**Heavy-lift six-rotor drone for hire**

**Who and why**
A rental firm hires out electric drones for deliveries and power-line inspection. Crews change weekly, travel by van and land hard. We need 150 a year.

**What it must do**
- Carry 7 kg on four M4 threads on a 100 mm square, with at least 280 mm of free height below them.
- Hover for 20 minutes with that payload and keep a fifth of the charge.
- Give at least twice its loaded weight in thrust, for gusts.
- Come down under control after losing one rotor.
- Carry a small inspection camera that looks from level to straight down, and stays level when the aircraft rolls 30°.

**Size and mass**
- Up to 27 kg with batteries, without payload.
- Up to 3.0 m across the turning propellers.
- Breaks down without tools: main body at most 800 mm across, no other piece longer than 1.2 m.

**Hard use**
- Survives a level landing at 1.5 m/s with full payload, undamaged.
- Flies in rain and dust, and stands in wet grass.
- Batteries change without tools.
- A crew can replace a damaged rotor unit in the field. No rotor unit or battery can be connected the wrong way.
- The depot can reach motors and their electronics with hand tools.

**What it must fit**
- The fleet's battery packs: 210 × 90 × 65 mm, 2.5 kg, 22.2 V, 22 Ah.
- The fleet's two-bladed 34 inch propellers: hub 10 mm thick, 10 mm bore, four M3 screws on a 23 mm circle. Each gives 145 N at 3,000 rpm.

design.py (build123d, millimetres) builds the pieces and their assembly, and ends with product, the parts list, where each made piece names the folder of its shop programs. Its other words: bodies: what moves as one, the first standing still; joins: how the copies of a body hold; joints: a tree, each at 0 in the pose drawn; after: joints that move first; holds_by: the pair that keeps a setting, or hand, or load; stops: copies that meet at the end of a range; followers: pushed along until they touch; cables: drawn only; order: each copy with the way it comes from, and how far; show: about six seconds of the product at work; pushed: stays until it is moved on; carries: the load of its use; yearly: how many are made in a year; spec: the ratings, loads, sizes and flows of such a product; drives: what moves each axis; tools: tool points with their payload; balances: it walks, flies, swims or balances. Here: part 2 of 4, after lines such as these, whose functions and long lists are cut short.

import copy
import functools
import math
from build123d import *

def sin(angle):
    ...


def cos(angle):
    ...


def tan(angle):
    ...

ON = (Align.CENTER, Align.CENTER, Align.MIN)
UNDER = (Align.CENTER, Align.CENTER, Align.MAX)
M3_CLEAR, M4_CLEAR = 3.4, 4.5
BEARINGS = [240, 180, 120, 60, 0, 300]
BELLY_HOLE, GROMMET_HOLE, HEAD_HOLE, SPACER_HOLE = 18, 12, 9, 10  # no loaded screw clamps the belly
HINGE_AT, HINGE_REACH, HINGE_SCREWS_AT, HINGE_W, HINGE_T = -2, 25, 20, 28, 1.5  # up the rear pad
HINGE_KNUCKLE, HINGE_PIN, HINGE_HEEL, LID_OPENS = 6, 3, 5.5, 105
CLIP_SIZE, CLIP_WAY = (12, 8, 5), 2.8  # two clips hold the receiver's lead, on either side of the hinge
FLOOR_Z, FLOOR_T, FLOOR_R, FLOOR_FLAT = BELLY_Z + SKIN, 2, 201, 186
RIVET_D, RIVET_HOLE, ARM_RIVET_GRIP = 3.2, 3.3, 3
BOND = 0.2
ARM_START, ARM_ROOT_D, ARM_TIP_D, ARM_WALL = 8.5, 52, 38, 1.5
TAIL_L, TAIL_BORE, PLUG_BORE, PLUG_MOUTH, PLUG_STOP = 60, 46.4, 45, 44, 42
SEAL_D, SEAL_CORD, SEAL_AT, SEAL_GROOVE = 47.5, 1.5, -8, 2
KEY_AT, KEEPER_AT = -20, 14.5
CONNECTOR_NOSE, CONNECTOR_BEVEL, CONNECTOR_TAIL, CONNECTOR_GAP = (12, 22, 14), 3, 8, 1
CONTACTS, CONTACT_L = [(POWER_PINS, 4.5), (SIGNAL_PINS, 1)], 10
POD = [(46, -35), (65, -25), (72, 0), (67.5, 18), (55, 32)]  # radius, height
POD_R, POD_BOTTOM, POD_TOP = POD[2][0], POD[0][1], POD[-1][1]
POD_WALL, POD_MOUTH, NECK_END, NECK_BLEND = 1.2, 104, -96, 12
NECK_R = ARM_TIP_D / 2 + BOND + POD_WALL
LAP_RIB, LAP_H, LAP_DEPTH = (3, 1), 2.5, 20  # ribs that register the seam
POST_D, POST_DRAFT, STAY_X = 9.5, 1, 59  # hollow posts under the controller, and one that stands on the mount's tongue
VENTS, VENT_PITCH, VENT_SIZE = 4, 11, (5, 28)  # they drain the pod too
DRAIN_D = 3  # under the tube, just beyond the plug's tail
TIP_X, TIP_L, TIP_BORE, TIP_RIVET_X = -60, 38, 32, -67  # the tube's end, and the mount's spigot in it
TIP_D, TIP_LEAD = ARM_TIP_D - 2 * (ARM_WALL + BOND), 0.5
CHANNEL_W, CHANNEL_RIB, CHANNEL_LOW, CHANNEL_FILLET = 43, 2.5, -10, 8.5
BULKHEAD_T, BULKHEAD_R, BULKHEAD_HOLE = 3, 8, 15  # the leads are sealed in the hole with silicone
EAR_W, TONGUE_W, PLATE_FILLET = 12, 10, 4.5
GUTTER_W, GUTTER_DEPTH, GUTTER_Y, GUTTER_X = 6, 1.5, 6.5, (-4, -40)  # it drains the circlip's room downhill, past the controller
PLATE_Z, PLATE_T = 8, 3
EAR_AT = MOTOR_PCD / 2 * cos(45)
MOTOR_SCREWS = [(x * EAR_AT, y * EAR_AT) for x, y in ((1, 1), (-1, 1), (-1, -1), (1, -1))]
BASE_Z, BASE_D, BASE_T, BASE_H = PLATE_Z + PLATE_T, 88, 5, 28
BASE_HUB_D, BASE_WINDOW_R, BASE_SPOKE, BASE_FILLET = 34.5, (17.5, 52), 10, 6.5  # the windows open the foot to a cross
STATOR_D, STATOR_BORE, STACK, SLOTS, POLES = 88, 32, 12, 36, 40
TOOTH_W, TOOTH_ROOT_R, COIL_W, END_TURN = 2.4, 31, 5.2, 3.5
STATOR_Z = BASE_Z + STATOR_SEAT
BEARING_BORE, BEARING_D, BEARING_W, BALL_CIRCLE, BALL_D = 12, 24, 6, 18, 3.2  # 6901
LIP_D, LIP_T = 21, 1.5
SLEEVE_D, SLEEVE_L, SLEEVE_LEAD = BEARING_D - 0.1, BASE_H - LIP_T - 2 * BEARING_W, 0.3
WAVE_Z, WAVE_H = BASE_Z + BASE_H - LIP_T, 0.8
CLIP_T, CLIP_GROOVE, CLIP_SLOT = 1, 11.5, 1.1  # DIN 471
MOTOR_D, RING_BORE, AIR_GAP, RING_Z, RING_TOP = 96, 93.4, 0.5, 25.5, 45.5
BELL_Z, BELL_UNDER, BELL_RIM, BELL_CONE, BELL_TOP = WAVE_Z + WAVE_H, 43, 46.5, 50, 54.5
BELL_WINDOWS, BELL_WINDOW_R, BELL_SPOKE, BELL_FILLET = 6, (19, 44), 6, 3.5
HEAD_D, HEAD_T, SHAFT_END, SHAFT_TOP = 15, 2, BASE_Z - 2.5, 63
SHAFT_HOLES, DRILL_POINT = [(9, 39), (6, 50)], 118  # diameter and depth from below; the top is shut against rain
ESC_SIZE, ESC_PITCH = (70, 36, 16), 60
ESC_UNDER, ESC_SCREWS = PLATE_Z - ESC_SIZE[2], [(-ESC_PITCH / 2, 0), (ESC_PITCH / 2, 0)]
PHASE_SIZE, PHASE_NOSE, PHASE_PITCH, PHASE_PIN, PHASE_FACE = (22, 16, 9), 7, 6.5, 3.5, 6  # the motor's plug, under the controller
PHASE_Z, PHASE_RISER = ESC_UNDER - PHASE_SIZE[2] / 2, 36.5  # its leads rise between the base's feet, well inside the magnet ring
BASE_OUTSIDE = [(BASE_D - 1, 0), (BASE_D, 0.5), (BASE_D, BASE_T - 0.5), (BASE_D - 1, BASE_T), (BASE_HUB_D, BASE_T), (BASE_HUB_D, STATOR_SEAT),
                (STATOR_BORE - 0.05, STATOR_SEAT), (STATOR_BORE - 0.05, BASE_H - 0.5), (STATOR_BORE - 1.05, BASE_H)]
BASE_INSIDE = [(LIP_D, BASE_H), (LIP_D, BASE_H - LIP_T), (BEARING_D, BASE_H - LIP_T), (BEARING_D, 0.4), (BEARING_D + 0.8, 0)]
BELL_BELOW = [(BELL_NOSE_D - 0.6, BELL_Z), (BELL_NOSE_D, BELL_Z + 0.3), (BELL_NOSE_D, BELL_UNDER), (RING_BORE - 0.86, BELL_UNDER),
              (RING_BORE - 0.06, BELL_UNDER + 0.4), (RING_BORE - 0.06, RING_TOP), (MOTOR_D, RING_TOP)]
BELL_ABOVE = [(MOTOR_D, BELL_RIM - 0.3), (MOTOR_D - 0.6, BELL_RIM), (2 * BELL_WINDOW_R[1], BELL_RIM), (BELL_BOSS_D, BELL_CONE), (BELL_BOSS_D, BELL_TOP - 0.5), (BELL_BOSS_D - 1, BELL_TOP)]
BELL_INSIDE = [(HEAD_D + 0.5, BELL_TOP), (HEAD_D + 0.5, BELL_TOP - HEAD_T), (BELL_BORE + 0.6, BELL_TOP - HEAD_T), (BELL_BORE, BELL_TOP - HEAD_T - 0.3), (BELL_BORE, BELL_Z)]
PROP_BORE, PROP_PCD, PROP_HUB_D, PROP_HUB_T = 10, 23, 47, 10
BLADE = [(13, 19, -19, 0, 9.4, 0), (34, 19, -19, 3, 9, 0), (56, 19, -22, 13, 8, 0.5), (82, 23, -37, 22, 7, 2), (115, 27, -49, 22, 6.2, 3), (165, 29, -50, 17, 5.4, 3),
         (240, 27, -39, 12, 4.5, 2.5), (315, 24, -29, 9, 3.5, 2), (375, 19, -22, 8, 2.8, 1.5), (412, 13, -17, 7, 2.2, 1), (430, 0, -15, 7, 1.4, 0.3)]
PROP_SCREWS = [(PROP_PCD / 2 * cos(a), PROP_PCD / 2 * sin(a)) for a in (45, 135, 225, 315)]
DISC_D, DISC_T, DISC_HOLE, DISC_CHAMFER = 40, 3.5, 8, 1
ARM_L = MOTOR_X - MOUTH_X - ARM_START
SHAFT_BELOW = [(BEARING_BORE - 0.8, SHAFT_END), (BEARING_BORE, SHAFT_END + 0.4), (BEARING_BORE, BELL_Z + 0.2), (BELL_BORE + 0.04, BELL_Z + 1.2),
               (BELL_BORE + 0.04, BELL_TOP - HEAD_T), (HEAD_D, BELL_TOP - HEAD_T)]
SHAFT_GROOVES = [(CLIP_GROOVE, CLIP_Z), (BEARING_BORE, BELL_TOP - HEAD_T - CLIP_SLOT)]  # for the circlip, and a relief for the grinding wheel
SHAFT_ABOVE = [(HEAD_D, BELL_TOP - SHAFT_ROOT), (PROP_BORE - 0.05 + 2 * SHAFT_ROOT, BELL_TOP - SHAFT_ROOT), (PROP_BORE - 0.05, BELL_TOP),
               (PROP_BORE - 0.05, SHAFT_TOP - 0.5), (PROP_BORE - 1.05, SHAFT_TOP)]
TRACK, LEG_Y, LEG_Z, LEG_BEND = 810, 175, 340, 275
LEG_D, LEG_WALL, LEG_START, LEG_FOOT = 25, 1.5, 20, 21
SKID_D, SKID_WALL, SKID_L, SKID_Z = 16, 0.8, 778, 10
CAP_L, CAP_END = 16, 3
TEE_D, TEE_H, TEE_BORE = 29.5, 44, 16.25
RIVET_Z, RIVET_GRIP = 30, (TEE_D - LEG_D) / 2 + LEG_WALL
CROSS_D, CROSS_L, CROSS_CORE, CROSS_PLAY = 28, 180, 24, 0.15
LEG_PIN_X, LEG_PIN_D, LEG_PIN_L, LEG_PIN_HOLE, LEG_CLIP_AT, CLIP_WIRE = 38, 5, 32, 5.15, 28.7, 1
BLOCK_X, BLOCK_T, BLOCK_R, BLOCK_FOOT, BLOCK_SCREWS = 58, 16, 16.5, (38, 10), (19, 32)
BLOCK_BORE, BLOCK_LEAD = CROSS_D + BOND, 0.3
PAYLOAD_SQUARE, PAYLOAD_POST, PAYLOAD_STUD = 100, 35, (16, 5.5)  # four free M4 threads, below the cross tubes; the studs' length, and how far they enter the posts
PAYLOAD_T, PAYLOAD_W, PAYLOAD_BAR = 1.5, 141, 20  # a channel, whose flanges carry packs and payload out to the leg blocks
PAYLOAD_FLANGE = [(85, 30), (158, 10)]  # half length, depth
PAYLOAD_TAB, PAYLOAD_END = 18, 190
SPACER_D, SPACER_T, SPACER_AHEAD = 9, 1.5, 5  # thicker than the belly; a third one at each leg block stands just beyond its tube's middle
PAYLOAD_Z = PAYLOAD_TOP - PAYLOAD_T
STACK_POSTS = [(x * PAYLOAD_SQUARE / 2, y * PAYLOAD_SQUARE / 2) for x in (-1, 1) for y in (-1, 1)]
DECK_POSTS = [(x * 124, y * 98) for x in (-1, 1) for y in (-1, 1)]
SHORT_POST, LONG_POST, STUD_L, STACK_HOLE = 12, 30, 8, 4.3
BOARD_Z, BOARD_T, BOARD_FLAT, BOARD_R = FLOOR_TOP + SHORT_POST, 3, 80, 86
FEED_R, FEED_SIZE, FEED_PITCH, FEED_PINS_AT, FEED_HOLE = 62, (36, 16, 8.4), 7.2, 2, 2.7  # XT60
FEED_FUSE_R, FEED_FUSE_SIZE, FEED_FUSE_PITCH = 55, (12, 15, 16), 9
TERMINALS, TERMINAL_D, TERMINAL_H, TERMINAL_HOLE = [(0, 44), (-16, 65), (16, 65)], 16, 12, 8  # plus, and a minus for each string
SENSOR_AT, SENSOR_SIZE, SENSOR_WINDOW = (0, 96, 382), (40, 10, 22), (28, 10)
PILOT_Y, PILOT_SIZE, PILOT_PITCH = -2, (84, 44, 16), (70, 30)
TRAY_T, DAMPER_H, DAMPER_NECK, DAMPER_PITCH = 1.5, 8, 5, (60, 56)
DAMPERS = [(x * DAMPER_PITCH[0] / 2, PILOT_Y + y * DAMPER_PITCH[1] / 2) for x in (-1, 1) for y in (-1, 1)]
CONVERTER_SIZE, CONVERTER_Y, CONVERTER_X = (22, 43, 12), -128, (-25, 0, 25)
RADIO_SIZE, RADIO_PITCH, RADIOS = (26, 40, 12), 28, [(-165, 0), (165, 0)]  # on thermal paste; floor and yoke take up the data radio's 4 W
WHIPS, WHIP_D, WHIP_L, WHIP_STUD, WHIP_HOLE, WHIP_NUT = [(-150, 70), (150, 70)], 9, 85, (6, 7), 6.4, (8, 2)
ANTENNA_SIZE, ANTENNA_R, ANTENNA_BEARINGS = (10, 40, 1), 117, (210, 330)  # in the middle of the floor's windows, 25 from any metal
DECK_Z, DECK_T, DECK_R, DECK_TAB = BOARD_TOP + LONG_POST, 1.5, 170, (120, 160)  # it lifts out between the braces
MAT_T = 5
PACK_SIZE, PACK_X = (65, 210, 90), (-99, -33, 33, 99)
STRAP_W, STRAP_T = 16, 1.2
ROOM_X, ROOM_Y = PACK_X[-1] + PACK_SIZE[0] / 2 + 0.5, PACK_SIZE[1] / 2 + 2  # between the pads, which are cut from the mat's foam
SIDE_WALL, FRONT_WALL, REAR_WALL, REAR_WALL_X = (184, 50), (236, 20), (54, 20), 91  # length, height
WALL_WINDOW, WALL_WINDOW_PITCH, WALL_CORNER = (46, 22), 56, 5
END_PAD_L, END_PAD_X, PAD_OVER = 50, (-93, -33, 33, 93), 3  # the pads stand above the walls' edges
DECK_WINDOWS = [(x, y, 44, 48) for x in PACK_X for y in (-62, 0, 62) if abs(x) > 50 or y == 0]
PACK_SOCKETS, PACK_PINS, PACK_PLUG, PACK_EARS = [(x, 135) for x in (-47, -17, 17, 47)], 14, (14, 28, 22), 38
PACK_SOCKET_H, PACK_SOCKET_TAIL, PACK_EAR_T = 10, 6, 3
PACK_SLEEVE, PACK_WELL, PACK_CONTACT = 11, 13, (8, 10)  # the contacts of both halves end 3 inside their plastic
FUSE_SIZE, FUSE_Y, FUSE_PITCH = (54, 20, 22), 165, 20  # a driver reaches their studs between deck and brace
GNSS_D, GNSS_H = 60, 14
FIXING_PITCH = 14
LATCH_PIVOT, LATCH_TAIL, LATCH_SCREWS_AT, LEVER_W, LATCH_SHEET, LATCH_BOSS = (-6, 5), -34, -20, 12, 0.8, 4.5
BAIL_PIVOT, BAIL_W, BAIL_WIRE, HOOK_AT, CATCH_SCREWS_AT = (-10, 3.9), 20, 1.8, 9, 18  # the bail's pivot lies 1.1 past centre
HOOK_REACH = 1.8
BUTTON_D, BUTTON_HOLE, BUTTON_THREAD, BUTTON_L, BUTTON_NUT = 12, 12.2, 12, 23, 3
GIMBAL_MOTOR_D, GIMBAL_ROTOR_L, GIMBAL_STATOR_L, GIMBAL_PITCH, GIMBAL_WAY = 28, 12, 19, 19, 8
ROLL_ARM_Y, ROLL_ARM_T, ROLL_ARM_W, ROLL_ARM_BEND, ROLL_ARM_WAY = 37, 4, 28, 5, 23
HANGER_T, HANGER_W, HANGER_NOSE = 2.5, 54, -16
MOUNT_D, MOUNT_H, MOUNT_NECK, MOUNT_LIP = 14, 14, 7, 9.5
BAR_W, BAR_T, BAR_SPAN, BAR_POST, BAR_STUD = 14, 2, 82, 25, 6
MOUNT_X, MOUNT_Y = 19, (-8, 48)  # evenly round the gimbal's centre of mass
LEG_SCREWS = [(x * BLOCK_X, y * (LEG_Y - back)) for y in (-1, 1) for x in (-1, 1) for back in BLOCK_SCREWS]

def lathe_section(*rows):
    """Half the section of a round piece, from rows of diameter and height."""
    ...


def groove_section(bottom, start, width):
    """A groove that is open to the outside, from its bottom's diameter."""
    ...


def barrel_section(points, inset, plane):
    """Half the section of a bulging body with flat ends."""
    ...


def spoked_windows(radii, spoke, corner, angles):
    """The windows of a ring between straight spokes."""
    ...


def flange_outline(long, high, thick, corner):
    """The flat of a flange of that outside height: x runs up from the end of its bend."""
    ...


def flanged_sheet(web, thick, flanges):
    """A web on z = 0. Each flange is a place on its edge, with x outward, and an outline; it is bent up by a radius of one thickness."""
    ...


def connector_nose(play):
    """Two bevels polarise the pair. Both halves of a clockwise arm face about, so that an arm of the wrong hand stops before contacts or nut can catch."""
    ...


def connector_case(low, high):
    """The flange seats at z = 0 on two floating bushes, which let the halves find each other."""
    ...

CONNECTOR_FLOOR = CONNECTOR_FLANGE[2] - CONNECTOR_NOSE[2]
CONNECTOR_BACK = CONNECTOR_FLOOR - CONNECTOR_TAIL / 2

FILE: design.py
def make_plug_connector():
    """The arm's half: pins in a well behind the flange."""
    case, well = connector_case(CONNECTOR_BACK, 0), Pos(0, 0, CONNECTOR_FLOOR) * connector_nose(0)
    with BuildPart() as connector:
        add(case)
        extrude(well, CONNECTOR_NOSE[2], dir=(0, 0, 1), mode=Mode.SUBTRACT)
        for places, d in CONTACTS:
            with Locations(*[(x, y, CONNECTOR_FLOOR) for x, y in places]):
                Cylinder(d / 2, CONTACT_L, align=ON)
    return connector.part


def o_ring(bore):
    with BuildPart() as ring:
        Torus((bore + SEAL_CORD) / 2, SEAL_CORD / 2)
    return ring.part


# ================================================================ Arm: the origin is the pod's middle, and the tube runs along -x

def make_arm_tube():
    """Its ends are parallel, where the plug and the mount are bonded in."""
    rows = [(ARM_ROOT_D, -ARM_L), (ARM_ROOT_D, TAIL_L - ARM_L), (ARM_TIP_D, TIP_X - TIP_L), (ARM_TIP_D, TIP_X)]
    with BuildPart() as tube:
        with BuildSketch(Plane.XY):
            Polygon(*[(x, d / 2 - ARM_WALL) for d, x in rows], *[(x, d / 2) for d, x in rows[::-1]], align=None)
        revolve(axis=Axis.X)
        for x, d, side in ((KEEPER_AT - ARM_START - ARM_L, M3_CLEAR, ON), (TAIL_L + DRAIN_D - ARM_L, DRAIN_D, UNDER), (TIP_RIVET_X, RIVET_HOLE, UNDER)):
            with Locations((x, 0)):
                Cylinder(d / 2, ARM_ROOT_D, align=side, mode=Mode.SUBTRACT)
    return tube.part


CHANNEL_X = (TIP_X + BULKHEAD_T, EAR_AT)
PLATE_FRONT, TONGUE_END = EAR_AT + EAR_W / 2, STAY_X + TONGUE_W / 2


def mount_plan():
    """Four ears take the motor's screws; air and phase leads rise between them."""
    with BuildSketch() as plan:
        with Locations((TIP_X, 0)):
            Rectangle(PLATE_FRONT - TIP_X, CHANNEL_W, align=(Align.MIN, Align.CENTER))
        with GridLocations(2 * EAR_AT, 0, 2, 1):
            SlotCenterToCenter(2 * EAR_AT, EAR_W, rotation=90)
        SlotCenterToCenter(2 * STAY_X, TONGUE_W)
        split(bisect_by=Plane.YZ.offset(TIP_X))
        fillet([v for v in plan.vertices() if TIP_X + 1 < v.X < STAY_X - 1 and abs(v.Y) < CHANNEL_W / 2 + 0.1], PLATE_FILLET)
    return plan.sketch


def bulkhead_outline():
    with BuildSketch() as outline:
        RectangleRounded(CHANNEL_W, ARM_TIP_D, BULKHEAD_R)
    return outline.sketch


def make_motor_mount():
    """A spigot for the tube, and a ribbed plate that bears the motor, closes its bearing seat and cools the controller."""
    back, front = CHANNEL_X
    plan, bulkhead = Pos(0, 0, PLATE_Z) * mount_plan(), Plane.YZ.offset(TIP_X) * bulkhead_outline()
    with BuildPart() as mount:
        with BuildSketch(Plane.XZ):
            Polygon((back, PLATE_Z), (back, CHANNEL_LOW), (front, PLATE_Z), align=None)
        extrude(amount=CHANNEL_W / 2, both=True)
        with BuildSketch(Plane.XY.offset(PLATE_Z)):
            RectangleRounded(-2 * back, CHANNEL_W - 2 * CHANNEL_RIB, CHANNEL_FILLET)
        extrude(amount=CHANNEL_LOW - PLATE_Z, mode=Mode.SUBTRACT)
        extrude(plan, PLATE_T, dir=(0, 0, 1))
        extrude(bulkhead, BULKHEAD_T)
        with Locations(Location((TIP_X, 0, 0), (0, -90, 0))):
            Cylinder(TIP_D / 2, TIP_L, align=ON)
            Cylinder(TIP_BORE / 2, TIP_L, align=ON, mode=Mode.SUBTRACT)
            Cylinder(BULKHEAD_HOLE / 2, BULKHEAD_T, align=UNDER, mode=Mode.SUBTRACT)
        chamfer(mount.faces().sort_by(Axis.X)[0].outer_wire().edges(), TIP_LEAD)
        for d, places in ((LIP_D, [(0, 0)]), (M4_CLEAR, MOTOR_SCREWS), (M3_CLEAR, ESC_SCREWS)):
            with Locations(*[(x, y, BASE_Z) for x, y in places]):
                Hole(d / 2, PLATE_T)
        with BuildSketch(Plane.XY.offset(PLATE_Z)):
            SlotCenterPoint((sum(GUTTER_X) / 2, GUTTER_Y), (GUTTER_X[1], GUTTER_Y), GUTTER_W)
        extrude(amount=GUTTER_DEPTH, mode=Mode.SUBTRACT)
        with Locations((TIP_RIVET_X, 0)):
            Cylinder(RIVET_HOLE / 2, TIP_D, align=UNDER, mode=Mode.SUBTRACT)
    return mount.part


@functools.cache
def pod_form(inset):
    """Pod and neck as one solid: the outside, or the room, which runs past the open neck."""
    with BuildPart() as form:
        revolve(barrel_section(POD, inset, Plane.XZ), Axis.Z)
        with BuildSketch(Plane.XZ):
            Polygon((NECK_END - inset, 0), (NECK_END - inset, inset - NECK_R), (-POD_R / 2, inset - NECK_R), (-POD_R / 2, 0), align=None)
        revolve(axis=Axis.X)
        fillet([e for e in form.edges() if all(-POD_R - 1 < (e @ t).X < -50 for t in (0, 0.3, 0.5, 1))], NECK_BLEND + inset)
    return form.part


def post_cone(top_d, top, bottom):
    """A drafted post, or its hollow, under each end of the controller."""
    with BuildPart() as posts:
        with Locations(*[(x, y, bottom) for x, y in ESC_SCREWS]):
            Cone(top_d / 2 + (top - bottom) * tan(POST_DRAFT), top_d / 2, top - bottom, align=ON)
    return posts.part


def make_pod_upper_half():
    """It is bonded on the tube, and by a hollow stay on the mount's tongue."""
    outside, room, middle = pod_form(0), pod_form(POD_WALL), pod_form(POD_WALL / 2)
    high, flare, stay_r = POD_TOP - BASE_Z, (POD_TOP - BASE_Z) * tan(POST_DRAFT), TONGUE_W / 2 - 1.5
    with BuildPart() as stay:
        with Locations((STAY_X, 0, BASE_Z)):
            Cone(stay_r, stay_r + flare, high, align=ON)
            Cone(stay_r - 1, stay_r - 1 - flare, high, align=ON, mode=Mode.SUBTRACT)
        add(middle, mode=Mode.INTERSECT)
    with BuildPart() as half:
        add(outside)
        split(bisect_by=Plane.XY)
        add(room, mode=Mode.SUBTRACT)
        add(stay.part)
        with Locations((0, 0, POD_TOP)):
            Cylinder(POD_MOUTH / 2, 4 * POD_WALL, mode=Mode.SUBTRACT)
    return half.part


def make_pod_lower_half():
    """Two screws take it off, and leave the controller's plugs and the motor's screws in the open."""
    outside, room, middle = pod_form(0), pod_form(POD_WALL), pod_form(POD_WALL / 2)
    posts = post_cone(POST_D, ESC_UNDER, POD_BOTTOM + POD_WALL / 2)
    hollows = post_cone(POST_D - 2 * POD_WALL, ESC_UNDER - POD_WALL, POD_BOTTOM - 1)
    rib_r = POD_R - POD_WALL - BOND - LAP_RIB[0]
    with BuildPart() as ribs:
        with BuildSketch():
            with PolarLocations(rib_r, 6, 30):
                Rectangle(2 * LAP_RIB[0], LAP_RIB[1], align=(Align.MIN, Align.CENTER))
        extrude(amount=-LAP_DEPTH, taper=-POST_DRAFT)
        add(middle, mode=Mode.INTERSECT)
        with BuildSketch():
            with PolarLocations(rib_r, 6, 30):
                Rectangle(*LAP_RIB, align=(Align.MIN, Align.CENTER))
        extrude(amount=LAP_H)
    with BuildPart() as half:
        add(outside)
        split(bisect_by=Plane.XY, keep=Keep.BOTTOM)
        add(room, mode=Mode.SUBTRACT)
        add([posts, ribs.part])
        add(hollows, mode=Mode.SUBTRACT)
        with Locations(*[(x, y, ESC_UNDER) for x, y in ESC_SCREWS]):
            Hole(M3_CLEAR / 2, 2 * POD_WALL)
        with BuildSketch(Plane.XY.offset(POD_BOTTOM)):
            with GridLocations(VENT_PITCH, 0, VENTS, 1):
                SlotOverall(VENT_SIZE[1], VENT_SIZE[0], rotation=90)
        extrude(amount=2 * POD_WALL, both=True, mode=Mode.SUBTRACT)
    return half.part


# ================================================================ Motor and propeller

def base_windows():
    return spoked_windows(BASE_WINDOW_R, BASE_SPOKE, BASE_FILLET, range(45, 360, 90))


def make_motor_base():
    with BuildPart() as base:
        revolve(lathe_section(*BASE_OUTSIDE, *BASE_INSIDE), Axis.Z)
        extrude(base_windows(), BASE_T, mode=Mode.SUBTRACT)
        with Locations(*MOTOR_SCREWS):
            Hole(4 / 2)  # M4
    return base.part


def make_bearing_sleeve():
    with BuildPart() as sleeve:
        Cylinder(SLEEVE_D / 2, SLEEVE_L, align=ON)
        chamfer(sleeve.edges().filter_by(GeomType.CIRCLE), SLEEVE_LEAD)
        Hole(LIP_D / 2)
    return sleeve.part


def bell_windows():
    return spoked_windows(BELL_WINDOW_R, BELL_SPOKE, BELL_FILLET, range(0, 360, 360 // BELL_WINDOWS))


def make_motor_bell():
    with BuildPart() as bell:
        revolve(lathe_section(*BELL_BELOW, *BELL_ABOVE, *BELL_INSIDE), Axis.Z)
        extrude(bell_windows(), BELL_TOP, mode=Mode.SUBTRACT)
        with Locations(*PROP_SCREWS):
            Hole(3 / 2)  # M3
    return bell.part


def make_motor_shaft():
    """The head takes the thrust from the bell, and the circlip hands it to the lower bearing."""
    with BuildPart() as shaft:
        revolve(lathe_section(*SHAFT_BELOW, *SHAFT_ABOVE, (0, SHAFT_TOP), (0, SHAFT_END)), Axis.Z)
        for d, depth in SHAFT_HOLES:
            end = SHAFT_END + depth
            revolve(lathe_section((0, SHAFT_END), (d, SHAFT_END), (d, end), (0, end + d / 2 / tan(DRILL_POINT / 2))), Axis.Z, mode=Mode.SUBTRACT)
        for bottom, start in SHAFT_GROOVES:
            revolve(groove_section(bottom, start, CLIP_SLOT), Axis.Z, mode=Mode.SUBTRACT)
    return shaft.part


def make_stator_core():
    lightening = spoked_windows((STATOR_BORE / 2 + 2.5, TOOTH_ROOT_R - 3), 3, 1.5, range(0, 360, 60))
    with BuildPart() as core:
        with BuildSketch():
            Circle(TOOTH_ROOT_R)
            with PolarLocations(STATOR_D / 2 - 0.1, SLOTS):
                Rectangle(STATOR_D / 2 - TOOTH_ROOT_R + 1, TOOTH_W, align=(Align.MAX, Align.CENTER))
                Rectangle(1.2, COIL_W + 0.8, align=(Align.MAX, Align.CENTER))
            Circle(STATOR_BORE / 2, mode=Mode.SUBTRACT)
            add(lightening, mode=Mode.SUBTRACT)
        extrude(amount=STACK)
        chamfer(core.edges().filter_by(GeomType.CIRCLE).filter_by(lambda e: abs(e.radius - STATOR_BORE / 2) < 0.01), 0.3)
    return core.part


def make_stator_winding():
    with BuildPart() as coil:
        with BuildSketch(Plane.YZ.offset(TOOTH_ROOT_R + 0.5)):
            with Locations((0, STACK / 2)):
                SlotOverall(STACK + 2 * END_TURN, COIL_W, rotation=90)
                Rectangle(TOOTH_W, STACK, mode=Mode.SUBTRACT)
        extrude(amount=STATOR_D / 2 - TOOTH_ROOT_R - 2)
    with BuildPart() as winding:
        revolve(lathe_section((74, -7), (80, -7), (80, 1 - END_TURN), (74, 1 - END_TURN)), Axis.Z)  # the laced phase ends
        add([copy.deepcopy(coil.part).rotate(Axis.Z, k * 360 / SLOTS) for k in range(SLOTS)])
    return winding.part


def make_magnet_ring():
    with BuildPart() as ring:
        Cylinder(MOTOR_D / 2, RING_TOP - RING_Z, align=ON)
        Hole(RING_BORE / 2)
        chamfer(ring.edges().filter_by(GeomType.CIRCLE).group_by(Axis.Z)[-1].sort_by(SortBy.RADIUS)[0], 0.3)
        with BuildSketch(Plane.XY.offset(STATOR_Z - RING_Z)):
            with PolarLocations(STATOR_D / 2 + AIR_GAP, POLES):
                Rectangle((RING_BORE - STATOR_D) / 2, 5.8, align=(Align.MIN, Align.CENTER))
        extrude(amount=STACK)
    return ring.part


def make_bearing_inner_ring():
    with BuildPart() as ring:
        Cylinder(15.8 / 2, BEARING_W, align=ON)
        Hole(BEARING_BORE / 2)
        with Locations((0, 0, BEARING_W / 2)):
            Torus(BALL_CIRCLE / 2, BALL_D / 2 + 0.02, mode=Mode.SUBTRACT)
    return ring.part


def make_bearing_outer_ring():
    """With its balls and shields."""
    with BuildPart() as ring:
        Cylinder(BEARING_D / 2, BEARING_W, align=ON)
        chamfer(ring.edges().filter_by(GeomType.CIRCLE), 0.3)
        Hole(16.2 / 2)
        with Locations((0, 0, 0), (0, 0, BEARING_W)):
            Cylinder(LIP_D / 2 - 0.2, 0.4, mode=Mode.SUBTRACT)
        with Locations((0, 0, BEARING_W / 2)):
            Torus(BALL_CIRCLE / 2, BALL_D / 2)
    return ring.part


def make_wave_washer():
    sheet = 0.2
    wave = (WAVE_H - sheet) / 2
    rims = [Edge.make_spline([(r * cos(a), r * sin(a), wave + wave * cos(3 * a)) for a in range(0, 360, 10)], periodic=True) for r in (6.1, 9)]
    with BuildPart() as washer:
        extrude(Face.make_surface_from_curves(*rims), amount=sheet, dir=(0, 0, 1))
    return washer.part


def make_circlip():
    inner, lug, back, gap = CLIP_GROOVE / 2, 3.3, 1.8, 3.3
    with BuildPart() as ring:
        with BuildSketch():
            with Locations((0, 0.2 * back)):
                Circle(inner + 0.8 * back)
            Rectangle(gap + 2 * lug, inner + lug, align=(Align.CENTER, Align.MAX))
            Circle(inner + lug, mode=Mode.INTERSECT)
            Circle(inner, mode=Mode.SUBTRACT)
            Rectangle(gap, 2 * inner, align=(Align.CENTER, Align.MAX), mode=Mode.SUBTRACT)
            with Locations((-gap, -6.5), (gap, -6.5)):
                Circle(1.7 / 2, mode=Mode.SUBTRACT)  # for the pliers
        extrude(amount=CLIP_T)
    return ring.part


def phase_nose(play, pin):
    """The section of the phase plug's nose, which two bevels key; it faces -y."""
    with BuildSketch() as nose:
        Rectangle(PHASE_SIZE[0] - 2 + play, PHASE_SIZE[2] - 2 + play)
        chamfer(nose.vertices().group_by(Axis.Y)[0], 1.5)
        with GridLocations(PHASE_PITCH, 0, 3, 1):
            Circle(pin / 2, mode=Mode.SUBTRACT)
    return Plane.XZ * nose.sketch


def make_speed_controller():
    """A potted case whose top lies on the motor mount, with fins and the motor's socket below."""
    well = Pos(0, PHASE_FACE, PHASE_Z - PLATE_Z) * phase_nose(0.2, PHASE_PIN + 0.02)
    with BuildPart() as case:
        Box(*ESC_SIZE, align=UNDER)
        fillet(case.edges().filter_by(Axis.Z), 3)
        with Locations((0, 0, -ESC_SIZE[2])):
            with GridLocations(0, 5, 1, 6):
                Box(ESC_PITCH - 12, 3, 6, mode=Mode.SUBTRACT)
            Box(PHASE_SIZE[0], 2 * PHASE_FACE, 2 * PHASE_SIZE[2])
        extrude(well, PHASE_NOSE, mode=Mode.SUBTRACT)
        with Locations(*ESC_SCREWS):
            Hole(3 / 2)  # M3
    return case.part


def make_phase_plug():
    """y = 0 is its shoulder."""
    nose = phase_nose(0, PHASE_PIN)
    with BuildPart() as plug:
        Box(PHASE_SIZE[0], PHASE_SIZE[1], PHASE_SIZE[2] - 1, align=(Align.CENTER, Align.MIN, Align.CENTER))
        extrude(nose, PHASE_NOSE - 0.5)
    return plug.part


@functools.cache
def make_propeller_ccw():
    with BuildPart() as blade:
        for radius, lead, trail, pitch, thick, camber in BLADE:
            with BuildSketch(Plane((radius, 0, PROP_HUB_T / 2), x_dir=(0, cos(pitch), sin(pitch)), z_dir=(1, 0, 0))):
                with BuildLine():
                    for face in (1, -1):
                        Spline([((lead + trail + (lead - trail) * cos(a)) / 2 / cos(pitch),
                                 face * thick / 2 * sin(a) * (1 + 0.12 * camber * cos(a)) + camber * sin(a) ** 2) for a in range(0, 181, 30)])
                make_face()
        loft()
    with BuildPart() as propeller:
        Cylinder(PROP_HUB_D / 2, PROP_HUB_T, align=ON, rotation=(0, 0, 90))
        fillet(propeller.edges().filter_by(GeomType.CIRCLE), 3)
        add([blade.part, copy.deepcopy(blade.part).rotate(Axis.Z, 180)])
        Hole(PROP_BORE / 2)
        with Locations(*PROP_SCREWS):
            Hole(3.2 / 2)
    return propeller.part


def make_propeller_cw():
    return mirror(make_propeller_ccw(), Plane.XZ)


def make_clamp_disc():
    with BuildPart() as disc:
        Cylinder(DISC_D / 2, DISC_T, align=ON)
        chamfer(disc.edges().sort_by(Axis.Z)[-1], DISC_CHAMFER)
        Hole(DISC_HOLE / 2)
        with Locations(*PROP_SCREWS):
            Hole(M3_CLEAR / 2)
    return disc.part


# ================================================================ Landing gear

def make_leg():
    """From the belly out along x and down; the origin lies on the cross tube's middle."""
    knee = TRACK / 2 - LEG_BEND
    with BuildPart() as leg:
        with BuildLine(Plane.XZ):
            Line((LEG_START, 0), (knee, 0))
            CenterArc((knee, -LEG_BEND), LEG_BEND, 90, -90)
            Line((TRACK / 2, -LEG_BEND), (TRACK / 2, LEG_FOOT - LEG_Z))
        with BuildSketch(Plane.YZ.offset(LEG_START)):
            Circle(LEG_D / 2)
            Circle(LEG_D / 2 - LEG_WALL, mode=Mode.SUBTRACT)
        sweep()
        for x, z, d in ((LEG_PIN_X, 0, LEG_PIN_HOLE), (TRACK / 2, RIVET_Z - LEG_Z, RIVET_HOLE)):
            with Locations(Location((x, 0, z), (90, 0, 0))):
                Cylinder(d / 2, 2 * LEG_D, mode=Mode.SUBTRACT)
    return leg.part


CROSS_OUTSIDE = [(CROSS_D - 0.8, CROSS_L / 2), (CROSS_D, CROSS_L / 2 - 0.4)]
CROSS_INSIDE = [(LEG_D + CROSS_PLAY + 0.8, CROSS_L / 2), (LEG_D + CROSS_PLAY, CROSS_L / 2 - 0.6), (LEG_D + CROSS_PLAY, LEG_START - 0.3), (CROSS_CORE, LEG_START - 0.3)]


def make_cross_tube():
    """It takes a leg at each end, so that their bending cancels under the belly."""
    half = [*CROSS_INSIDE[::-1], *CROSS_OUTSIDE]
    with BuildPart() as tube:
        revolve(lathe_section(*half, *[(d, -z) for d, z in half[::-1]]), Axis.Z)
        with Locations(*[Location((0, 0, z), (90, 0, 0)) for z in (-LEG_PIN_X, LEG_PIN_X)]):
            Cylinder(LEG_PIN_HOLE / 2, 2 * CROSS_D, mode=Mode.SUBTRACT)
    return tube.part


BLOCK_TOP = PAYLOAD_Z - LEG_Z

def block_outline():
    """An eye for the cross tube, with a foot along x under the belly."""
    with BuildSketch() as outline:
        Circle(BLOCK_R)
        with Locations((-BLOCK_R, 0)):
            Rectangle(2 * BLOCK_R, BLOCK_R, align=(Align.MIN, Align.MIN))
        with Locations((0, BLOCK_TOP - BLOCK_FOOT[1])):
            Rectangle(BLOCK_FOOT[0], BLOCK_R, align=(Align.MIN, Align.MIN))
        with Locations((0, BLOCK_TOP)):
            Rectangle(4 * BLOCK_FOOT[0], 2 * BLOCK_R, align=(Align.CENTER, Align.MIN), mode=Mode.SUBTRACT)
        fillet(outline.vertices().sort_by_distance((BLOCK_R, BLOCK_TOP - BLOCK_FOOT[1]))[0], 4.5)
    return outline.sketch


def make_leg_block():
    with BuildPart() as block:
        extrude(block_outline(), BLOCK_T / 2, both=True)
        Hole(BLOCK_BORE / 2)
        chamfer(block.edges().filter_by(GeomType.CIRCLE).filter_by(lambda e: e.is_closed), BLOCK_LEAD)
        with Locations(*[Location((x, 0, 0), (90, 0, 0)) for x in BLOCK_SCREWS]):
            Cylinder(4 / 2, 3 * BLOCK_R, mode=Mode.SUBTRACT)  # M4
    return block.part


TEE_OUTSIDE = [(TEE_D - 6, 0), (TEE_D, 3), (TEE_D, TEE_H - 0.6), (TEE_D - 1.2, TEE_H)]
TEE_INSIDE = [(LEG_D + 1, TEE_H), (LEG_D + BOND, TEE_H - 0.4), (LEG_D + BOND, LEG_FOOT - 0.3), (0, LEG_FOOT - 0.3)]


def make_skid_tee():
    with BuildPart() as tee:
        revolve(lathe_section(*TEE_OUTSIDE, *TEE_INSIDE, (0, 0)), Axis.Z)
        with Locations(Location((0, 0, SKID_Z), (90, 0, 0))):
            Cylinder(TEE_BORE / 2, 2 * TEE_D, mode=Mode.SUBTRACT)
        with Locations(Location((0, 0, RIVET_Z), (90, 0, 0))):
            Cylinder(RIVET_HOLE / 2, TEE_D, align=ON, mode=Mode.SUBTRACT)
    return tee.part


def blind_rivet(grip):
    """As set; its head seats at z = 0."""
    with BuildPart() as rivet:
        revolve(lathe_section((0, 0.4), (2, 0.4), (2, 1.3), (4.3, 1.05), (6.7, 0.45), (6.7, 0), (RIVET_D, 0), (RIVET_D, -grip), (4.6, -grip - 0.6),
                              (4.6, -grip - 1.5), (RIVET_D, -grip - RIVET_D), (0, -grip - RIVET_D)), Axis.Z)
    return rivet.part


def make_skid():
    with BuildPart() as skid:
        with BuildSketch(Plane.XZ):
            Circle(SKID_D / 2)
            Circle(SKID_D / 2 - SKID_WALL, mode=Mode.SUBTRACT)
        extrude(amount=SKID_L / 2, both=True)
    return skid.part


def make_skid_cap():
    """z = 0 is the skid's end."""
    with BuildPart() as cap:
        with Locations((0, 0, CAP_END)):
            Cylinder(SKID_Z, CAP_L, align=UNDER)
        fillet(cap.edges().sort_by(Axis.Z)[-1], 3)
        Cylinder(SKID_D / 2 - 0.2, CAP_L, align=UNDER, mode=Mode.SUBTRACT)
    return cap.part


def make_leg_pin():
    """A clevis pin; its head seats at z = 0."""
    with BuildPart() as pin:
        Cylinder(LEG_PIN_D / 2, LEG_PIN_L, align=UNDER)
        Cylinder(4, 2, align=ON)
        chamfer(pin.edges().sort_by(Axis.Z)[0], 0.8)
        with Locations(Location((0, 0, -LEG_CLIP_AT), (0, 90, 0))):
            Cylinder(CLIP_WIRE / 2 + 0.1, 2 * LEG_PIN_D, mode=Mode.SUBTRACT)
    return pin.part


def make_leg_clip():
    """An R-clip: the straight leg lies along x in the pin's hole, and the wavy one snaps round the pin."""
    wrap = (LEG_PIN_D + CLIP_WIRE) / 2
    with BuildPart() as clip:
        with BuildLine():
            FilletPolyline((9, 0), (-15, 0), (-15, 7), (-9, 7), (-4.5, 1.2), (-2, wrap), (2, wrap), (4, 1.2), (9, 4.5), radius=1.5)
        with BuildSketch(Plane.YZ.offset(9)):
            Circle(CLIP_WIRE / 2)
        sweep()
    return clip.part


# ================================================================ Lower bay and packs

def standoff(length, stud=0, size=4):
    with BuildPart() as post:
        with BuildSketch():
            RegularPolygon({3: 5.5, 4: 7}[size] / 2, 6, major_radius=False)
        extrude(amount=length)
        with Locations((0, 0, length)):
            Hole(size / 2, 3 * size if stud else length)
        if stud:
            Cylinder(size / 2, stud, align=UNDER)
    return post.part


def make_belly_spacer():
    """It stands in a hole of the belly, so that floor and payload plate are clamped metal to metal."""
    with BuildPart() as spacer:
        Cylinder(SPACER_D / 2, SPACER_T, align=ON)
        Hole(M4_CLEAR / 2)
    return spacer.part


def make_distribution_board():
    with BuildPart() as board:
        with BuildSketch():
            RegularPolygon(BOARD_FLAT, 6, major_radius=False, rotation=30)
            Circle(BOARD_R, mode=Mode.INTERSECT)
            with Locations(*STACK_POSTS):
                Circle(STACK_HOLE / 2, mode=Mode.SUBTRACT)
            with Locations(*DAMPERS):
                Circle(DAMPER_NECK / 2, mode=Mode.SUBTRACT)
            with Locations(*TERMINALS):
                Circle(TERMINAL_HOLE / 2, mode=Mode.SUBTRACT)
            for radius, pitch in ((FEED_R + FEED_PINS_AT, FEED_PITCH), (FEED_FUSE_R, FEED_FUSE_PITCH)):
                with PolarLocations(radius, len(BEARINGS)):
                    with GridLocations(0, pitch, 1, 2):
                        Circle(FEED_HOLE / 2, mode=Mode.SUBTRACT)
        extrude(amount=BOARD_T)
    return board.part


def make_feed_plug():
    """A keyed board socket with its cable plug, lying along x."""
    long, wide, high = FEED_SIZE
    with BuildPart() as plug:
        Box(long, wide, high, align=(Align.MIN, Align.CENTER, Align.MIN))
        chamfer(plug.edges().filter_by(Axis.X).group_by(Axis.Y)[-1], 2.5)
        with Locations((0.75 * long, 0, high)):
            Box(long / 4, wide / 2, 1, mode=Mode.SUBTRACT)  # the finger grip
        with Locations(*[(FEED_PINS_AT, side * FEED_PITCH / 2) for side in (-1, 1)]):
            Cylinder(FEED_HOLE / 2 - 0.1, BOARD_T + 0.5, align=UNDER)
    return plug.part


def make_feed_fuse():
    """A cartridge fuse on its two solder-in blades."""
    with BuildPart() as fuse:
        Box(*FEED_FUSE_SIZE, align=ON)
        fillet(fuse.edges().filter_by(Axis.Z), 1.5)
        with GridLocations(0, FEED_FUSE_PITCH, 1, 2):
            Cylinder(FEED_HOLE / 2 - 0.1, BOARD_T + 0.5, align=UNDER)
    return fuse.part


def make_supply_terminal():
    with BuildPart() as terminal:
        Cylinder(TERMINAL_D / 2, TERMINAL_H, align=ON)
        Cylinder(TERMINAL_HOLE / 2 - 0.1, BOARD_T + 0.5, align=UNDER)
        with BuildSketch(Plane.XY.offset(TERMINAL_H)):
            RegularPolygon(5, 6, major_radius=False)
        extrude(amount=4)
    return terminal.part


def make_current_sensor():
    """A ring round the two plus leads, on a foot; the origin is the window's middle."""
    with BuildPart() as sensor:
        with BuildSketch(Plane.XZ):
            RectangleRounded(SENSOR_SIZE[0], SENSOR_SIZE[2], 6)
            Rectangle(SENSOR_SIZE[0] / 2, SENSOR_AT[2] - FLOOR_Z, align=(Align.CENTER, Align.MAX))
            SlotOverall(*SENSOR_WINDOW, mode=Mode.SUBTRACT)
        extrude(amount=SENSOR_SIZE[1] / 2, both=True)
    return sensor.part


def make_autopilot_tray():
    with BuildPart() as tray:
        with BuildSketch() as outline:
            Rectangle(*PILOT_SIZE[:2])
            Rectangle(DAMPER_PITCH[0] + 12, DAMPER_PITCH[1] + 12)
            fillet(outline.vertices(), 2.5)
            RectangleRounded(48, 40, 6, mode=Mode.SUBTRACT)
            with GridLocations(*DAMPER_PITCH, 2, 2):
                Circle(DAMPER_NECK / 2, mode=Mode.SUBTRACT)
            with GridLocations(*PILOT_PITCH, 2, 2):
                Circle(M3_CLEAR / 2, mode=Mode.SUBTRACT)
        extrude(amount=TRAY_T)
    return tray.part


def make_autopilot_damper():
    """Its lips button into the board below and the tray above."""
    lip, top = DAMPER_NECK + 2, DAMPER_H + TRAY_T
    with BuildPart() as damper:
        revolve(lathe_section((2, -BOARD_T - 1.5), (DAMPER_NECK, -BOARD_T - 1.5), (lip, -BOARD_T), (DAMPER_NECK, -BOARD_T), (DAMPER_NECK, 0), (lip, 0), (10, 2.5), (10, DAMPER_H - 2.5),
                              (lip, DAMPER_H), (DAMPER_NECK, DAMPER_H), (DAMPER_NECK, top), (lip, top), (DAMPER_NECK, top + 1.5), (2, top + 1.5)), Axis.Z)
    return damper.part


def make_autopilot():
    with BuildPart() as case:
        Box(*PILOT_SIZE, align=ON)
        fillet(case.edges().filter_by(Axis.Z), 4)
        chamfer(case.edges().group_by(Axis.Z)[-1], 1.5)
        with Locations((0, 0, PILOT_SIZE[2])):
            with GridLocations(12, 28, 6, 2):
                Box(9, 4, 6, mode=Mode.SUBTRACT)  # spare ports
        with GridLocations(*PILOT_PITCH, 2, 2):
            Cylinder(3 / 2, 7, align=ON, mode=Mode.SUBTRACT)
    return case.part


def make_converter():
    with BuildPart() as case:
        Box(*CONVERTER_SIZE, align=ON)
        with Locations((0, 0, CONVERTER_SIZE[2])):
            with GridLocations(4, 0, 5, 1):
                Box(2, CONVERTER_SIZE[1], 4, mode=Mode.SUBTRACT)
    return case.part


def make_radio():
    with BuildPart() as case:
        Box(*RADIO_SIZE, align=ON)
        fillet(case.edges().filter_by(Axis.Z), 3)
        chamfer(case.edges().group_by(Axis.Z)[-1], 1)
        with GridLocations(0, RADIO_PITCH, 1, 2):
            Cylinder(3 / 2, 6, align=ON, mode=Mode.SUBTRACT)  # M3
    return case.part


def make_antenna():
    with BuildPart() as antenna:
        Box(*ANTENNA_SIZE, align=ON)
    return antenna.part


def make_whip_antenna():
    """Its hexagon seats at z = 0 under the floor."""
    neck = 5
    with BuildPart() as whip:
        with BuildSketch():
            RegularPolygon(8 / 2, 6, major_radius=False)
        extrude(amount=-neck)
        with Locations((0, 0, -neck)):
            Cone(WHIP_D / 2 - 1, WHIP_D / 2, WHIP_L - neck, align=UNDER)
        fillet(whip.edges().sort_by(Axis.Z)[0], 2.5)
        Cylinder(WHIP_STUD[0] / 2, WHIP_STUD[1], align=ON)
    return whip.part


def make_lead_clip():
    """The lead runs along x, and snaps in through the slit."""
    with BuildPart() as clip:
        Box(*CLIP_SIZE, align=ON)
        chamfer(clip.edges().filter_by(Axis.X).group_by(Axis.Z)[-1], 2)
        with Locations(Location((0, 0, CLIP_SIZE[2] / 2), (0, 90, 0))):
            Cylinder(CLIP_WAY / 2, CLIP_SIZE[0], mode=Mode.SUBTRACT)
        with Locations((0, 0, CLIP_SIZE[2])):
            Box(CLIP_SIZE[0], CLIP_WAY / 2, CLIP_SIZE[2], mode=Mode.SUBTRACT)
    return clip.part


def make_satellite_receiver():
    with BuildPart() as puck:
        Cylinder(GNSS_D / 2, GNSS_H, align=UNDER)
        fillet(puck.edges().filter_by(GeomType.CIRCLE), 3)
    return puck.part


def make_arming_button():
    """The bezel seats at z = 0 on its rubber ring; its own nut draws it to the skin."""
    with BuildPart() as button:
        revolve(lathe_section((0, 1.8), (9, 1.8), (9, 1.5), (12.4, 1.5), (14, 0.7), (14, 0), (BUTTON_D, 0), (BUTTON_D, -BUTTON_THREAD), (10, -BUTTON_THREAD),
                              (10, 5 - BUTTON_L), (0, 5 - BUTTON_L)), Axis.Z)
        with Locations((-2.5, 0, -BUTTON_L), (2.5, 0, -BUTTON_L)):
            Box(0.5, 2.2, 5, align=ON)  # solder tabs
    return button.part


def panel_nut(d, across, thick):
    with BuildPart() as nut:
        with BuildSketch():
            RegularPolygon(across / 2, 6, major_radius=False, rotation=30)
            Circle(d / 2, mode=Mode.SUBTRACT)
        extrude(amount=thick)
    return nut.part


def deck_windows():
    with BuildSketch() as windows:
        for x, y, wide, long in DECK_WINDOWS:
            with Locations((x, y)):
                RectangleRounded(wide, long, 8)
        with GridLocations(0, 134, 1, 2):
            RectangleRounded(76, 62, 8)
    return windows.sketch


PACK_SOCKET_SCREWS = [(x, y + side * PACK_EARS / 2) for x, y in PACK_SOCKETS for side in (-1, 1)]


WALL_X, WALL_Y = ROOM_X + MAT_T, ROOM_Y + MAT_T  # the walls' inner faces


def deck_web():
    windows = deck_windows()
    with BuildSketch() as web:
        Rectangle(2 * (WALL_X - DECK_T), 2 * (WALL_Y - DECK_T))
        Rectangle(*DECK_TAB, align=(Align.CENTER, Align.MIN))
        fillet(web.vertices().group_by(Axis.Y)[-1], 6)
        Circle(DECK_R, mode=Mode.INTERSECT)
        add(windows, mode=Mode.SUBTRACT)
        with Locations(*[(x, side * PACK_SIZE[1] / 2) for x in PACK_X for side in (-1, 1)]):
            SlotOverall(STRAP_W + 4, 3, mode=Mode.SUBTRACT)
        with Locations(*PACK_SOCKETS):
            RectangleRounded(PACK_PLUG[0] + 0.4, PACK_PLUG[1] + 0.4, 3, mode=Mode.SUBTRACT)
        with Locations(*PACK_SOCKET_SCREWS):
            Circle(M3_CLEAR / 2, mode=Mode.SUBTRACT)
        with Locations(*STACK_POSTS, *DECK_POSTS):
            Circle(M4_CLEAR / 2, mode=Mode.SUBTRACT)
    return web.sketch


def deck_walls():
    """A low wall in front, one on each side of the sockets, and two that reach the packs' middle."""
    front, rear, plain = (flange_outline(*size, DECK_T, WALL_CORNER) for size in (FRONT_WALL, REAR_WALL, SIDE_WALL))
    with BuildSketch() as side:
        add(plain)
        with Locations((SIDE_WALL[1] / 2, 0)):
            with GridLocations(0, WALL_WINDOW_PITCH, 1, 3):
                RectangleRounded(WALL_WINDOW[1], WALL_WINDOW[0], WALL_CORNER, mode=Mode.SUBTRACT)
    x, y = WALL_X - DECK_T, WALL_Y - DECK_T
    return [(Pos(*at) * Rot(0, 0, turn), outline) for at, turn, outline in (
        ((0, -y), -90, front), ((-REAR_WALL_X, y), 90, rear), ((REAR_WALL_X, y), 90, rear), ((-x, 0), 180, side.sketch), ((x, 0), 0, side.sketch))]


def make_battery_deck():
    """A tray that locates the row of packs, and keeps it off the rim in a sideways landing."""
    return flanged_sheet(deck_web(), DECK_T, deck_walls())


def wall_pad(long, wall):
    """y runs up from the end of the wall's bend."""
    with BuildPart() as pad:
        Box(long, wall - 2 * DECK_T + PAD_OVER, MAT_T, align=(Align.CENTER, Align.MIN, Align.MIN))
        fillet(pad.edges().filter_by(Axis.Z), 2)
    return pad.part


def make_side_pad():
    return wall_pad(*SIDE_WALL)


def make_end_pad():
    return wall_pad(END_PAD_L, FRONT_WALL[1])


def make_battery_mat():
    """Its windows give a driver the way to the board's terminals and fuses."""
    windows = deck_windows()
    with BuildPart() as mat:
        with BuildSketch():
            RectangleRounded(2 * PACK_X[-1] + PACK_SIZE[0], PACK_SIZE[1] - 1, 3)
            add(windows, mode=Mode.SUBTRACT)
            with Locations(*STACK_POSTS, *DECK_POSTS):
                Circle(HEAD_HOLE / 2, mode=Mode.SUBTRACT)
        extrude(amount=MAT_T)
    return mat.part


def make_battery_pack():
    with BuildPart() as pack:
        Box(*PACK_SIZE, align=ON)
        fillet(pack.edges(), 4)
    return pack.part


def make_pack_strap():
    """A loop round pack and deck; z = 0 is the pack's underside."""
    low = -MAT_T - DECK_T
    with BuildPart() as strap:
        with BuildSketch(Plane.YZ):
            with Locations((0, (PACK_SIZE[2] + low) / 2)):
                RectangleRounded(PACK_SIZE[1] + 2 * STRAP_T, PACK_SIZE[2] - low + 2 * STRAP_T, 0.5 + STRAP_T)
                RectangleRounded(PACK_SIZE[1], PACK_SIZE[2] - low, 0.5, mode=Mode.SUBTRACT)
        extrude(amount=STRAP_W / 2, both=True)
        with Locations((0, -40, PACK_SIZE[2] + STRAP_T)):
            Box(STRAP_W + 5, 12, 2.5, align=ON)  # the buckle
    return strap.part


def pack_sleeves(play):
    """Plus, toward -y, is square and minus is round, so that a plug enters one way only."""
    with BuildSketch() as sleeves:
        with Locations((0, -PACK_PINS / 2)):
            RectangleRounded(PACK_SLEEVE + play, PACK_SLEEVE + play, 1.5)
        with Locations((0, PACK_PINS / 2)):
            Circle((PACK_SLEEVE + play) / 2)
    return sleeves.sketch


def make_pack_socket():
    """The aircraft's half: each pin stands in a well of its own. Its ears lie on the deck at z = 0."""
    wells = Pos(0, 0, PACK_SOCKET_H) * pack_sleeves(0.2)
    with BuildPart() as socket:
        with BuildSketch(Plane.XY.offset(-PACK_SOCKET_TAIL)):
            RectangleRounded(*PACK_PLUG[:2], 3)
        extrude(amount=PACK_SOCKET_TAIL + PACK_SOCKET_H)
        with BuildSketch():
            RectangleRounded(PACK_PLUG[0] + 2, PACK_EARS + 8, 4)
            with GridLocations(0, PACK_EARS, 1, 2):
                Circle(M3_CLEAR / 2, mode=Mode.SUBTRACT)
        extrude(amount=PACK_EAR_T)
        extrude(wells, -PACK_WELL, mode=Mode.SUBTRACT)
        with Locations(*[(0, side * PACK_PINS / 2, PACK_SOCKET_H - PACK_WELL) for side in (-1, 1)]):
            Cylinder(PACK_CONTACT[0] / 2 + 0.01, PACK_CONTACT[1], align=ON)
    return socket.part


def make_pack_plug():
    """The pack's half, which is always live: both contacts are female, and lie deep in insulating sleeves."""
    sleeves = pack_sleeves(0)
    with BuildPart() as plug:
        with BuildSketch():
            RectangleRounded(*PACK_PLUG[:2], 3)
        extrude(amount=PACK_PLUG[2])
        extrude(sleeves, 0.5 - PACK_WELL)
        with GridLocations(0, PACK_PINS, 1, 2):
            Cylinder(PACK_CONTACT[0] / 2, PACK_WELL, align=UNDER, mode=Mode.SUBTRACT)
        chamfer(plug.edges().group_by(Axis.Z)[0], 0.4)
    return plug.part


def make_main_fuse():
    """A covered holder with two studs, 30 apart, and its bolt-down fuse."""
    with BuildPart() as holder:
        Box(*FUSE_SIZE, align=ON)
        fillet(holder.edges().filter_by(Axis.Z), 2)
        chamfer(holder.edges().group_by(Axis.Z)[-1], 1.5)
        with GridLocations(FUSE_PITCH, 0, 2, 1):
            Cylinder(3 / 2, 7, align=ON, mode=Mode.SUBTRACT)  # M3, brass inserts
    return holder.part


# ================================================================ Latch and hinge: x runs up the pad, z outward

def make_latch_base():
    wide, ear = LEVER_W - 2 * LATCH_SHEET - 0.3, 2.6
    tail = LATCH_SCREWS_AT - FIXING_PITCH / 2 - 4
    with BuildPart() as base:
        with Locations((tail, 0)):
            Box(LATCH_PIVOT[0] + ear - tail, wide, LATCH_SHEET, align=(Align.MIN, Align.CENTER, Align.MIN))
        for side in (-1, 1):
            with BuildSketch(Plane.XZ.offset(side * wide / 2)):
                with Locations(LATCH_PIVOT):
                    Circle(ear)
                    Rectangle(2 * ear, LATCH_PIVOT[1], align=(Align.CENTER, Align.MAX))
            extrude(amount=-side * LATCH_SHEET)
        with Locations(Location((LATCH_PIVOT[0], 0, LATCH_PIVOT[1]), (90, 0, 0))):
            Cylinder(1, LEVER_W + 1)  # the rivet
        with Locations((LATCH_SCREWS_AT, 0)):
            with GridLocations(FIXING_PITCH, 0, 2, 1):
                Cylinder(3, LATCH_BOSS, align=ON)
                Cylinder(3 / 2, LATCH_BOSS, align=ON, mode=Mode.SUBTRACT)  # M3, screwed from inside the shell
    return base.part


def make_latch_lever():
    nose = 3.8
    top = LATCH_PIVOT[1] + nose
    with BuildPart() as lever:
        with BuildSketch(Plane.XZ):
            Polygon((LATCH_TAIL, top), (LATCH_TAIL, top - 2), (BAIL_PIVOT[0] - 2, 1.6), (LATCH_PIVOT[0], LATCH_PIVOT[1] - nose), (LATCH_PIVOT[0], top), align=None)
            with Locations(LATCH_PIVOT):
                Circle(nose - 0.1)
                Circle(1.05, mode=Mode.SUBTRACT)
            with Locations(BAIL_PIVOT):
                Circle(BAIL_WIRE / 2 + 0.05, mode=Mode.SUBTRACT)
        extrude(amount=LEVER_W / 2, both=True)
        with Locations((0, 0, top - LATCH_SHEET)):
            Box(-4 * LATCH_TAIL, LEVER_W - 2 * LATCH_SHEET, 2 * top, align=UNDER, mode=Mode.SUBTRACT)
    return lever.part


def make_latch_bail():
    back, z = BAIL_PIVOT
    side, tip, inner = (BAIL_W - BAIL_WIRE) / 2, HOOK_AT + BAIL_WIRE / 2 + 0.2, LEVER_W / 2 - LATCH_SHEET
    half = [(back, inner, z), (back, side, z), (HOOK_AT - 5, side, z), (tip, 5, z)]
    with BuildPart() as bail:
        with BuildLine():
            FilletPolyline(*half, *[(x, -y, z) for x, y, z in half[::-1]], radius=2)
        with BuildSketch(Plane(half[0], z_dir=(0, 1, 0))):
            Circle(BAIL_WIRE / 2)
        sweep()
    return bail.part


def make_catch_plate():
    top = BAIL_PIVOT[1] + BAIL_WIRE / 2
    with BuildPart() as catch:
        with BuildSketch():
            with Locations((CATCH_SCREWS_AT, 0)):
                SlotOverall(25, 9, rotation=90)
                with GridLocations(0, FIXING_PITCH, 1, 2):
                    Circle(M3_CLEAR / 2, mode=Mode.SUBTRACT)
            with Locations((HOOK_AT, 0)):
                Rectangle(6, 7, align=(Align.MIN, Align.CENTER))
        extrude(amount=LATCH_SHEET)
        with BuildSketch(Plane.XZ):  # the hook leans over the bail
            Polygon((HOOK_AT - LATCH_SHEET, 0), (HOOK_AT, 0), (HOOK_AT, top), (HOOK_AT + HOOK_REACH, top + 0.8), (HOOK_AT + HOOK_REACH - 0.3, top + 1.5),
                    (HOOK_AT - LATCH_SHEET, top + 0.5), align=None)
        extrude(amount=7 / 2, both=True)
    return catch.part


def hinge_leaf(side, knuckles):
    """The origin lies on the pad, under the pin."""
    r, third = HINGE_KNUCKLE / 2, HINGE_W / 3
    with BuildPart() as leaf:
        with BuildSketch():
            with Locations((side * (HINGE_REACH + r + 0.3) / 2, 0)):
                RectangleRounded(HINGE_REACH - r - 0.3, HINGE_W, 1.5)
            with Locations(*[(side * r, k * (third - 0.3)) for k in knuckles]):
                Rectangle(2 * r, third - 0.5)
            with Locations((side * HINGE_SCREWS_AT, 0)):
                with GridLocations(0, FIXING_PITCH, 1, 2):
                    Circle(M3_CLEAR / 2, mode=Mode.SUBTRACT)
        extrude(amount=HINGE_T)
        with Locations(*[Location((0, k * (third - 0.3), r), (90, 0, 0)) for k in knuckles]):
            Cylinder(r, third - 0.5)
    return leaf.part


HINGE_AXIS = Location((0, 0, HINGE_KNUCKLE / 2), (90, 0, 0))


def make_hinge_fixed_leaf():
    plain = hinge_leaf(-1, (-1, 1))
    with BuildPart() as leaf:
        add(plain)
        with Locations(HINGE_AXIS):
            Cylinder(HINGE_PIN / 2, HINGE_W)
    return leaf.part


def make_hinge_moving_leaf():
    """A heel on its knuckle meets the fixed leaf when the lid has passed its dead centre."""
    plain = hinge_leaf(1, (0,))
    with BuildPart() as leaf:
        add(plain)
        with Locations(HINGE_AXIS * Rot(0, 0, -LID_OPENS)):
            Box(HINGE_HEEL, HINGE_KNUCKLE - 2 * HINGE_T, HINGE_W / 3 - 0.5, align=(Align.MAX, Align.CENTER, Align.CENTER))
            Cylinder(HINGE_PIN / 2 + 0.03, HINGE_W, mode=Mode.SUBTRACT)
    return leaf.part


# ================================================================ Gimbal: the camera looks along -y and tilts about x

def payload_web(half_width):
    """Two rails with tabs that lie between spacers and leg blocks, and a bar under each row of posts."""
    inner = (PAYLOAD_SQUARE - PAYLOAD_BAR) / 2
    with BuildSketch() as web:
        Rectangle(2 * half_width, 2 * PAYLOAD_FLANGE[-1][0])
        with GridLocations(2 * BLOCK_X, 0, 2, 1):
            RectangleRounded(PAYLOAD_TAB, 2 * PAYLOAD_END, 4)
        with GridLocations(0, PAYLOAD_SQUARE + PAYLOAD_BAR + PAYLOAD_END, 1, 2):
            RectangleRounded(2 * BLOCK_X - PAYLOAD_TAB, PAYLOAD_END, 16, mode=Mode.SUBTRACT)
        with GridLocations(inner + PAYLOAD_BAR / 2, 0, 2, 1):
            RectangleRounded(inner - PAYLOAD_BAR / 2, 2 * inner, 6, mode=Mode.SUBTRACT)
        Circle(GROMMET_HOLE / 2, mode=Mode.SUBTRACT)
        with Locations(*STACK_POSTS, *LEG_SCREWS):
            Circle(M4_CLEAR / 2, mode=Mode.SUBTRACT)
    return web.sketch


def make_payload_plate():
    """z = 0 is the web's underside; the flanges hang down."""
    (middle, deep), (end, shallow) = PAYLOAD_FLANGE
    edge, top = PAYLOAD_W / 2, PAYLOAD_T
    web = payload_web(edge - 2 * PAYLOAD_T)
    with BuildPart() as plate:
        with BuildSketch(Plane.XZ) as flange:
            Polygon((edge - 3 * top, 0), (edge - top, 0), (edge - top, top - deep), (edge, top - deep), (edge, top), (edge - 3 * top, top), align=None)
            for corner, radius in (((edge - top, 0), top), ((edge, top), 2 * top)):
                fillet(flange.vertices().sort_by_distance(corner)[0], radius)
        extrude(amount=end, both=True)
        with BuildSketch(Plane.YZ):
            Polygon((-end, top), (-end, top - shallow), (-middle, top - deep), (middle, top - deep), (end, top - shallow), (end, top), align=None)
        extrude(amount=edge, mode=Mode.INTERSECT)
        mirror(about=Plane.YZ)
        extrude(web, PAYLOAD_T)
    return plate.part


def grommet(hole, bore, panel, flange_d, flange):
    """Its barb seats at z = 0, and its flange under the panel."""
    barb = 0.7
    with BuildPart() as ring:
        revolve(lathe_section((bore, flange), (hole - 1, flange), (hole + 2 * barb, 0), (hole, 0), (hole, -panel),
                              (flange_d, -panel), (flange_d, -panel - flange), (bore, -panel - flange)), Axis.Z)
        fillet(ring.edges().group_by(Axis.Z)[0], 0.4 * flange)
    return ring.part


def make_belly_grommet():
    return grommet(GROMMET_HOLE, 8, PAYLOAD_T, 16, 2)


def make_arm_grommet():
    return grommet(GIMBAL_WAY, 6, ROLL_ARM_T, 11, 1.5)


def make_gimbal_mount():
    """A hollow ball whose lips button into the bar below and the hanger above."""
    top, lip, wall = MOUNT_H + HANGER_T, 1.5, 1
    with BuildPart() as mount:
        revolve(lathe_section((0, -BAR_T - lip), (MOUNT_NECK, -BAR_T - lip), (MOUNT_LIP, -BAR_T), (MOUNT_NECK, -BAR_T), (MOUNT_NECK, 0), (MOUNT_LIP, 0), (MOUNT_LIP, MOUNT_H),
                              (MOUNT_NECK, MOUNT_H), (MOUNT_NECK, top), (MOUNT_LIP, top), (MOUNT_NECK, top + lip), (0, top + lip)), Axis.Z)
        with Locations((0, 0, MOUNT_H / 2)):
            Sphere(MOUNT_D / 2, -60, 60)
            Sphere(MOUNT_D / 2 - wall, mode=Mode.SUBTRACT)
            Cylinder(MOUNT_NECK / 2 - 1.5, 2 * top, mode=Mode.SUBTRACT)
    return mount.part


def make_gimbal_bar():
    with BuildPart() as bar:
        with BuildSketch():
            RectangleRounded(BAR_SPAN + 9, BAR_W, 4)
            for pitch, d in ((BAR_SPAN, M3_CLEAR), (2 * MOUNT_X, MOUNT_NECK)):
                with GridLocations(pitch, 0, 2, 1):
                    Circle(d / 2, mode=Mode.SUBTRACT)
        extrude(amount=BAR_T)
    return bar.part
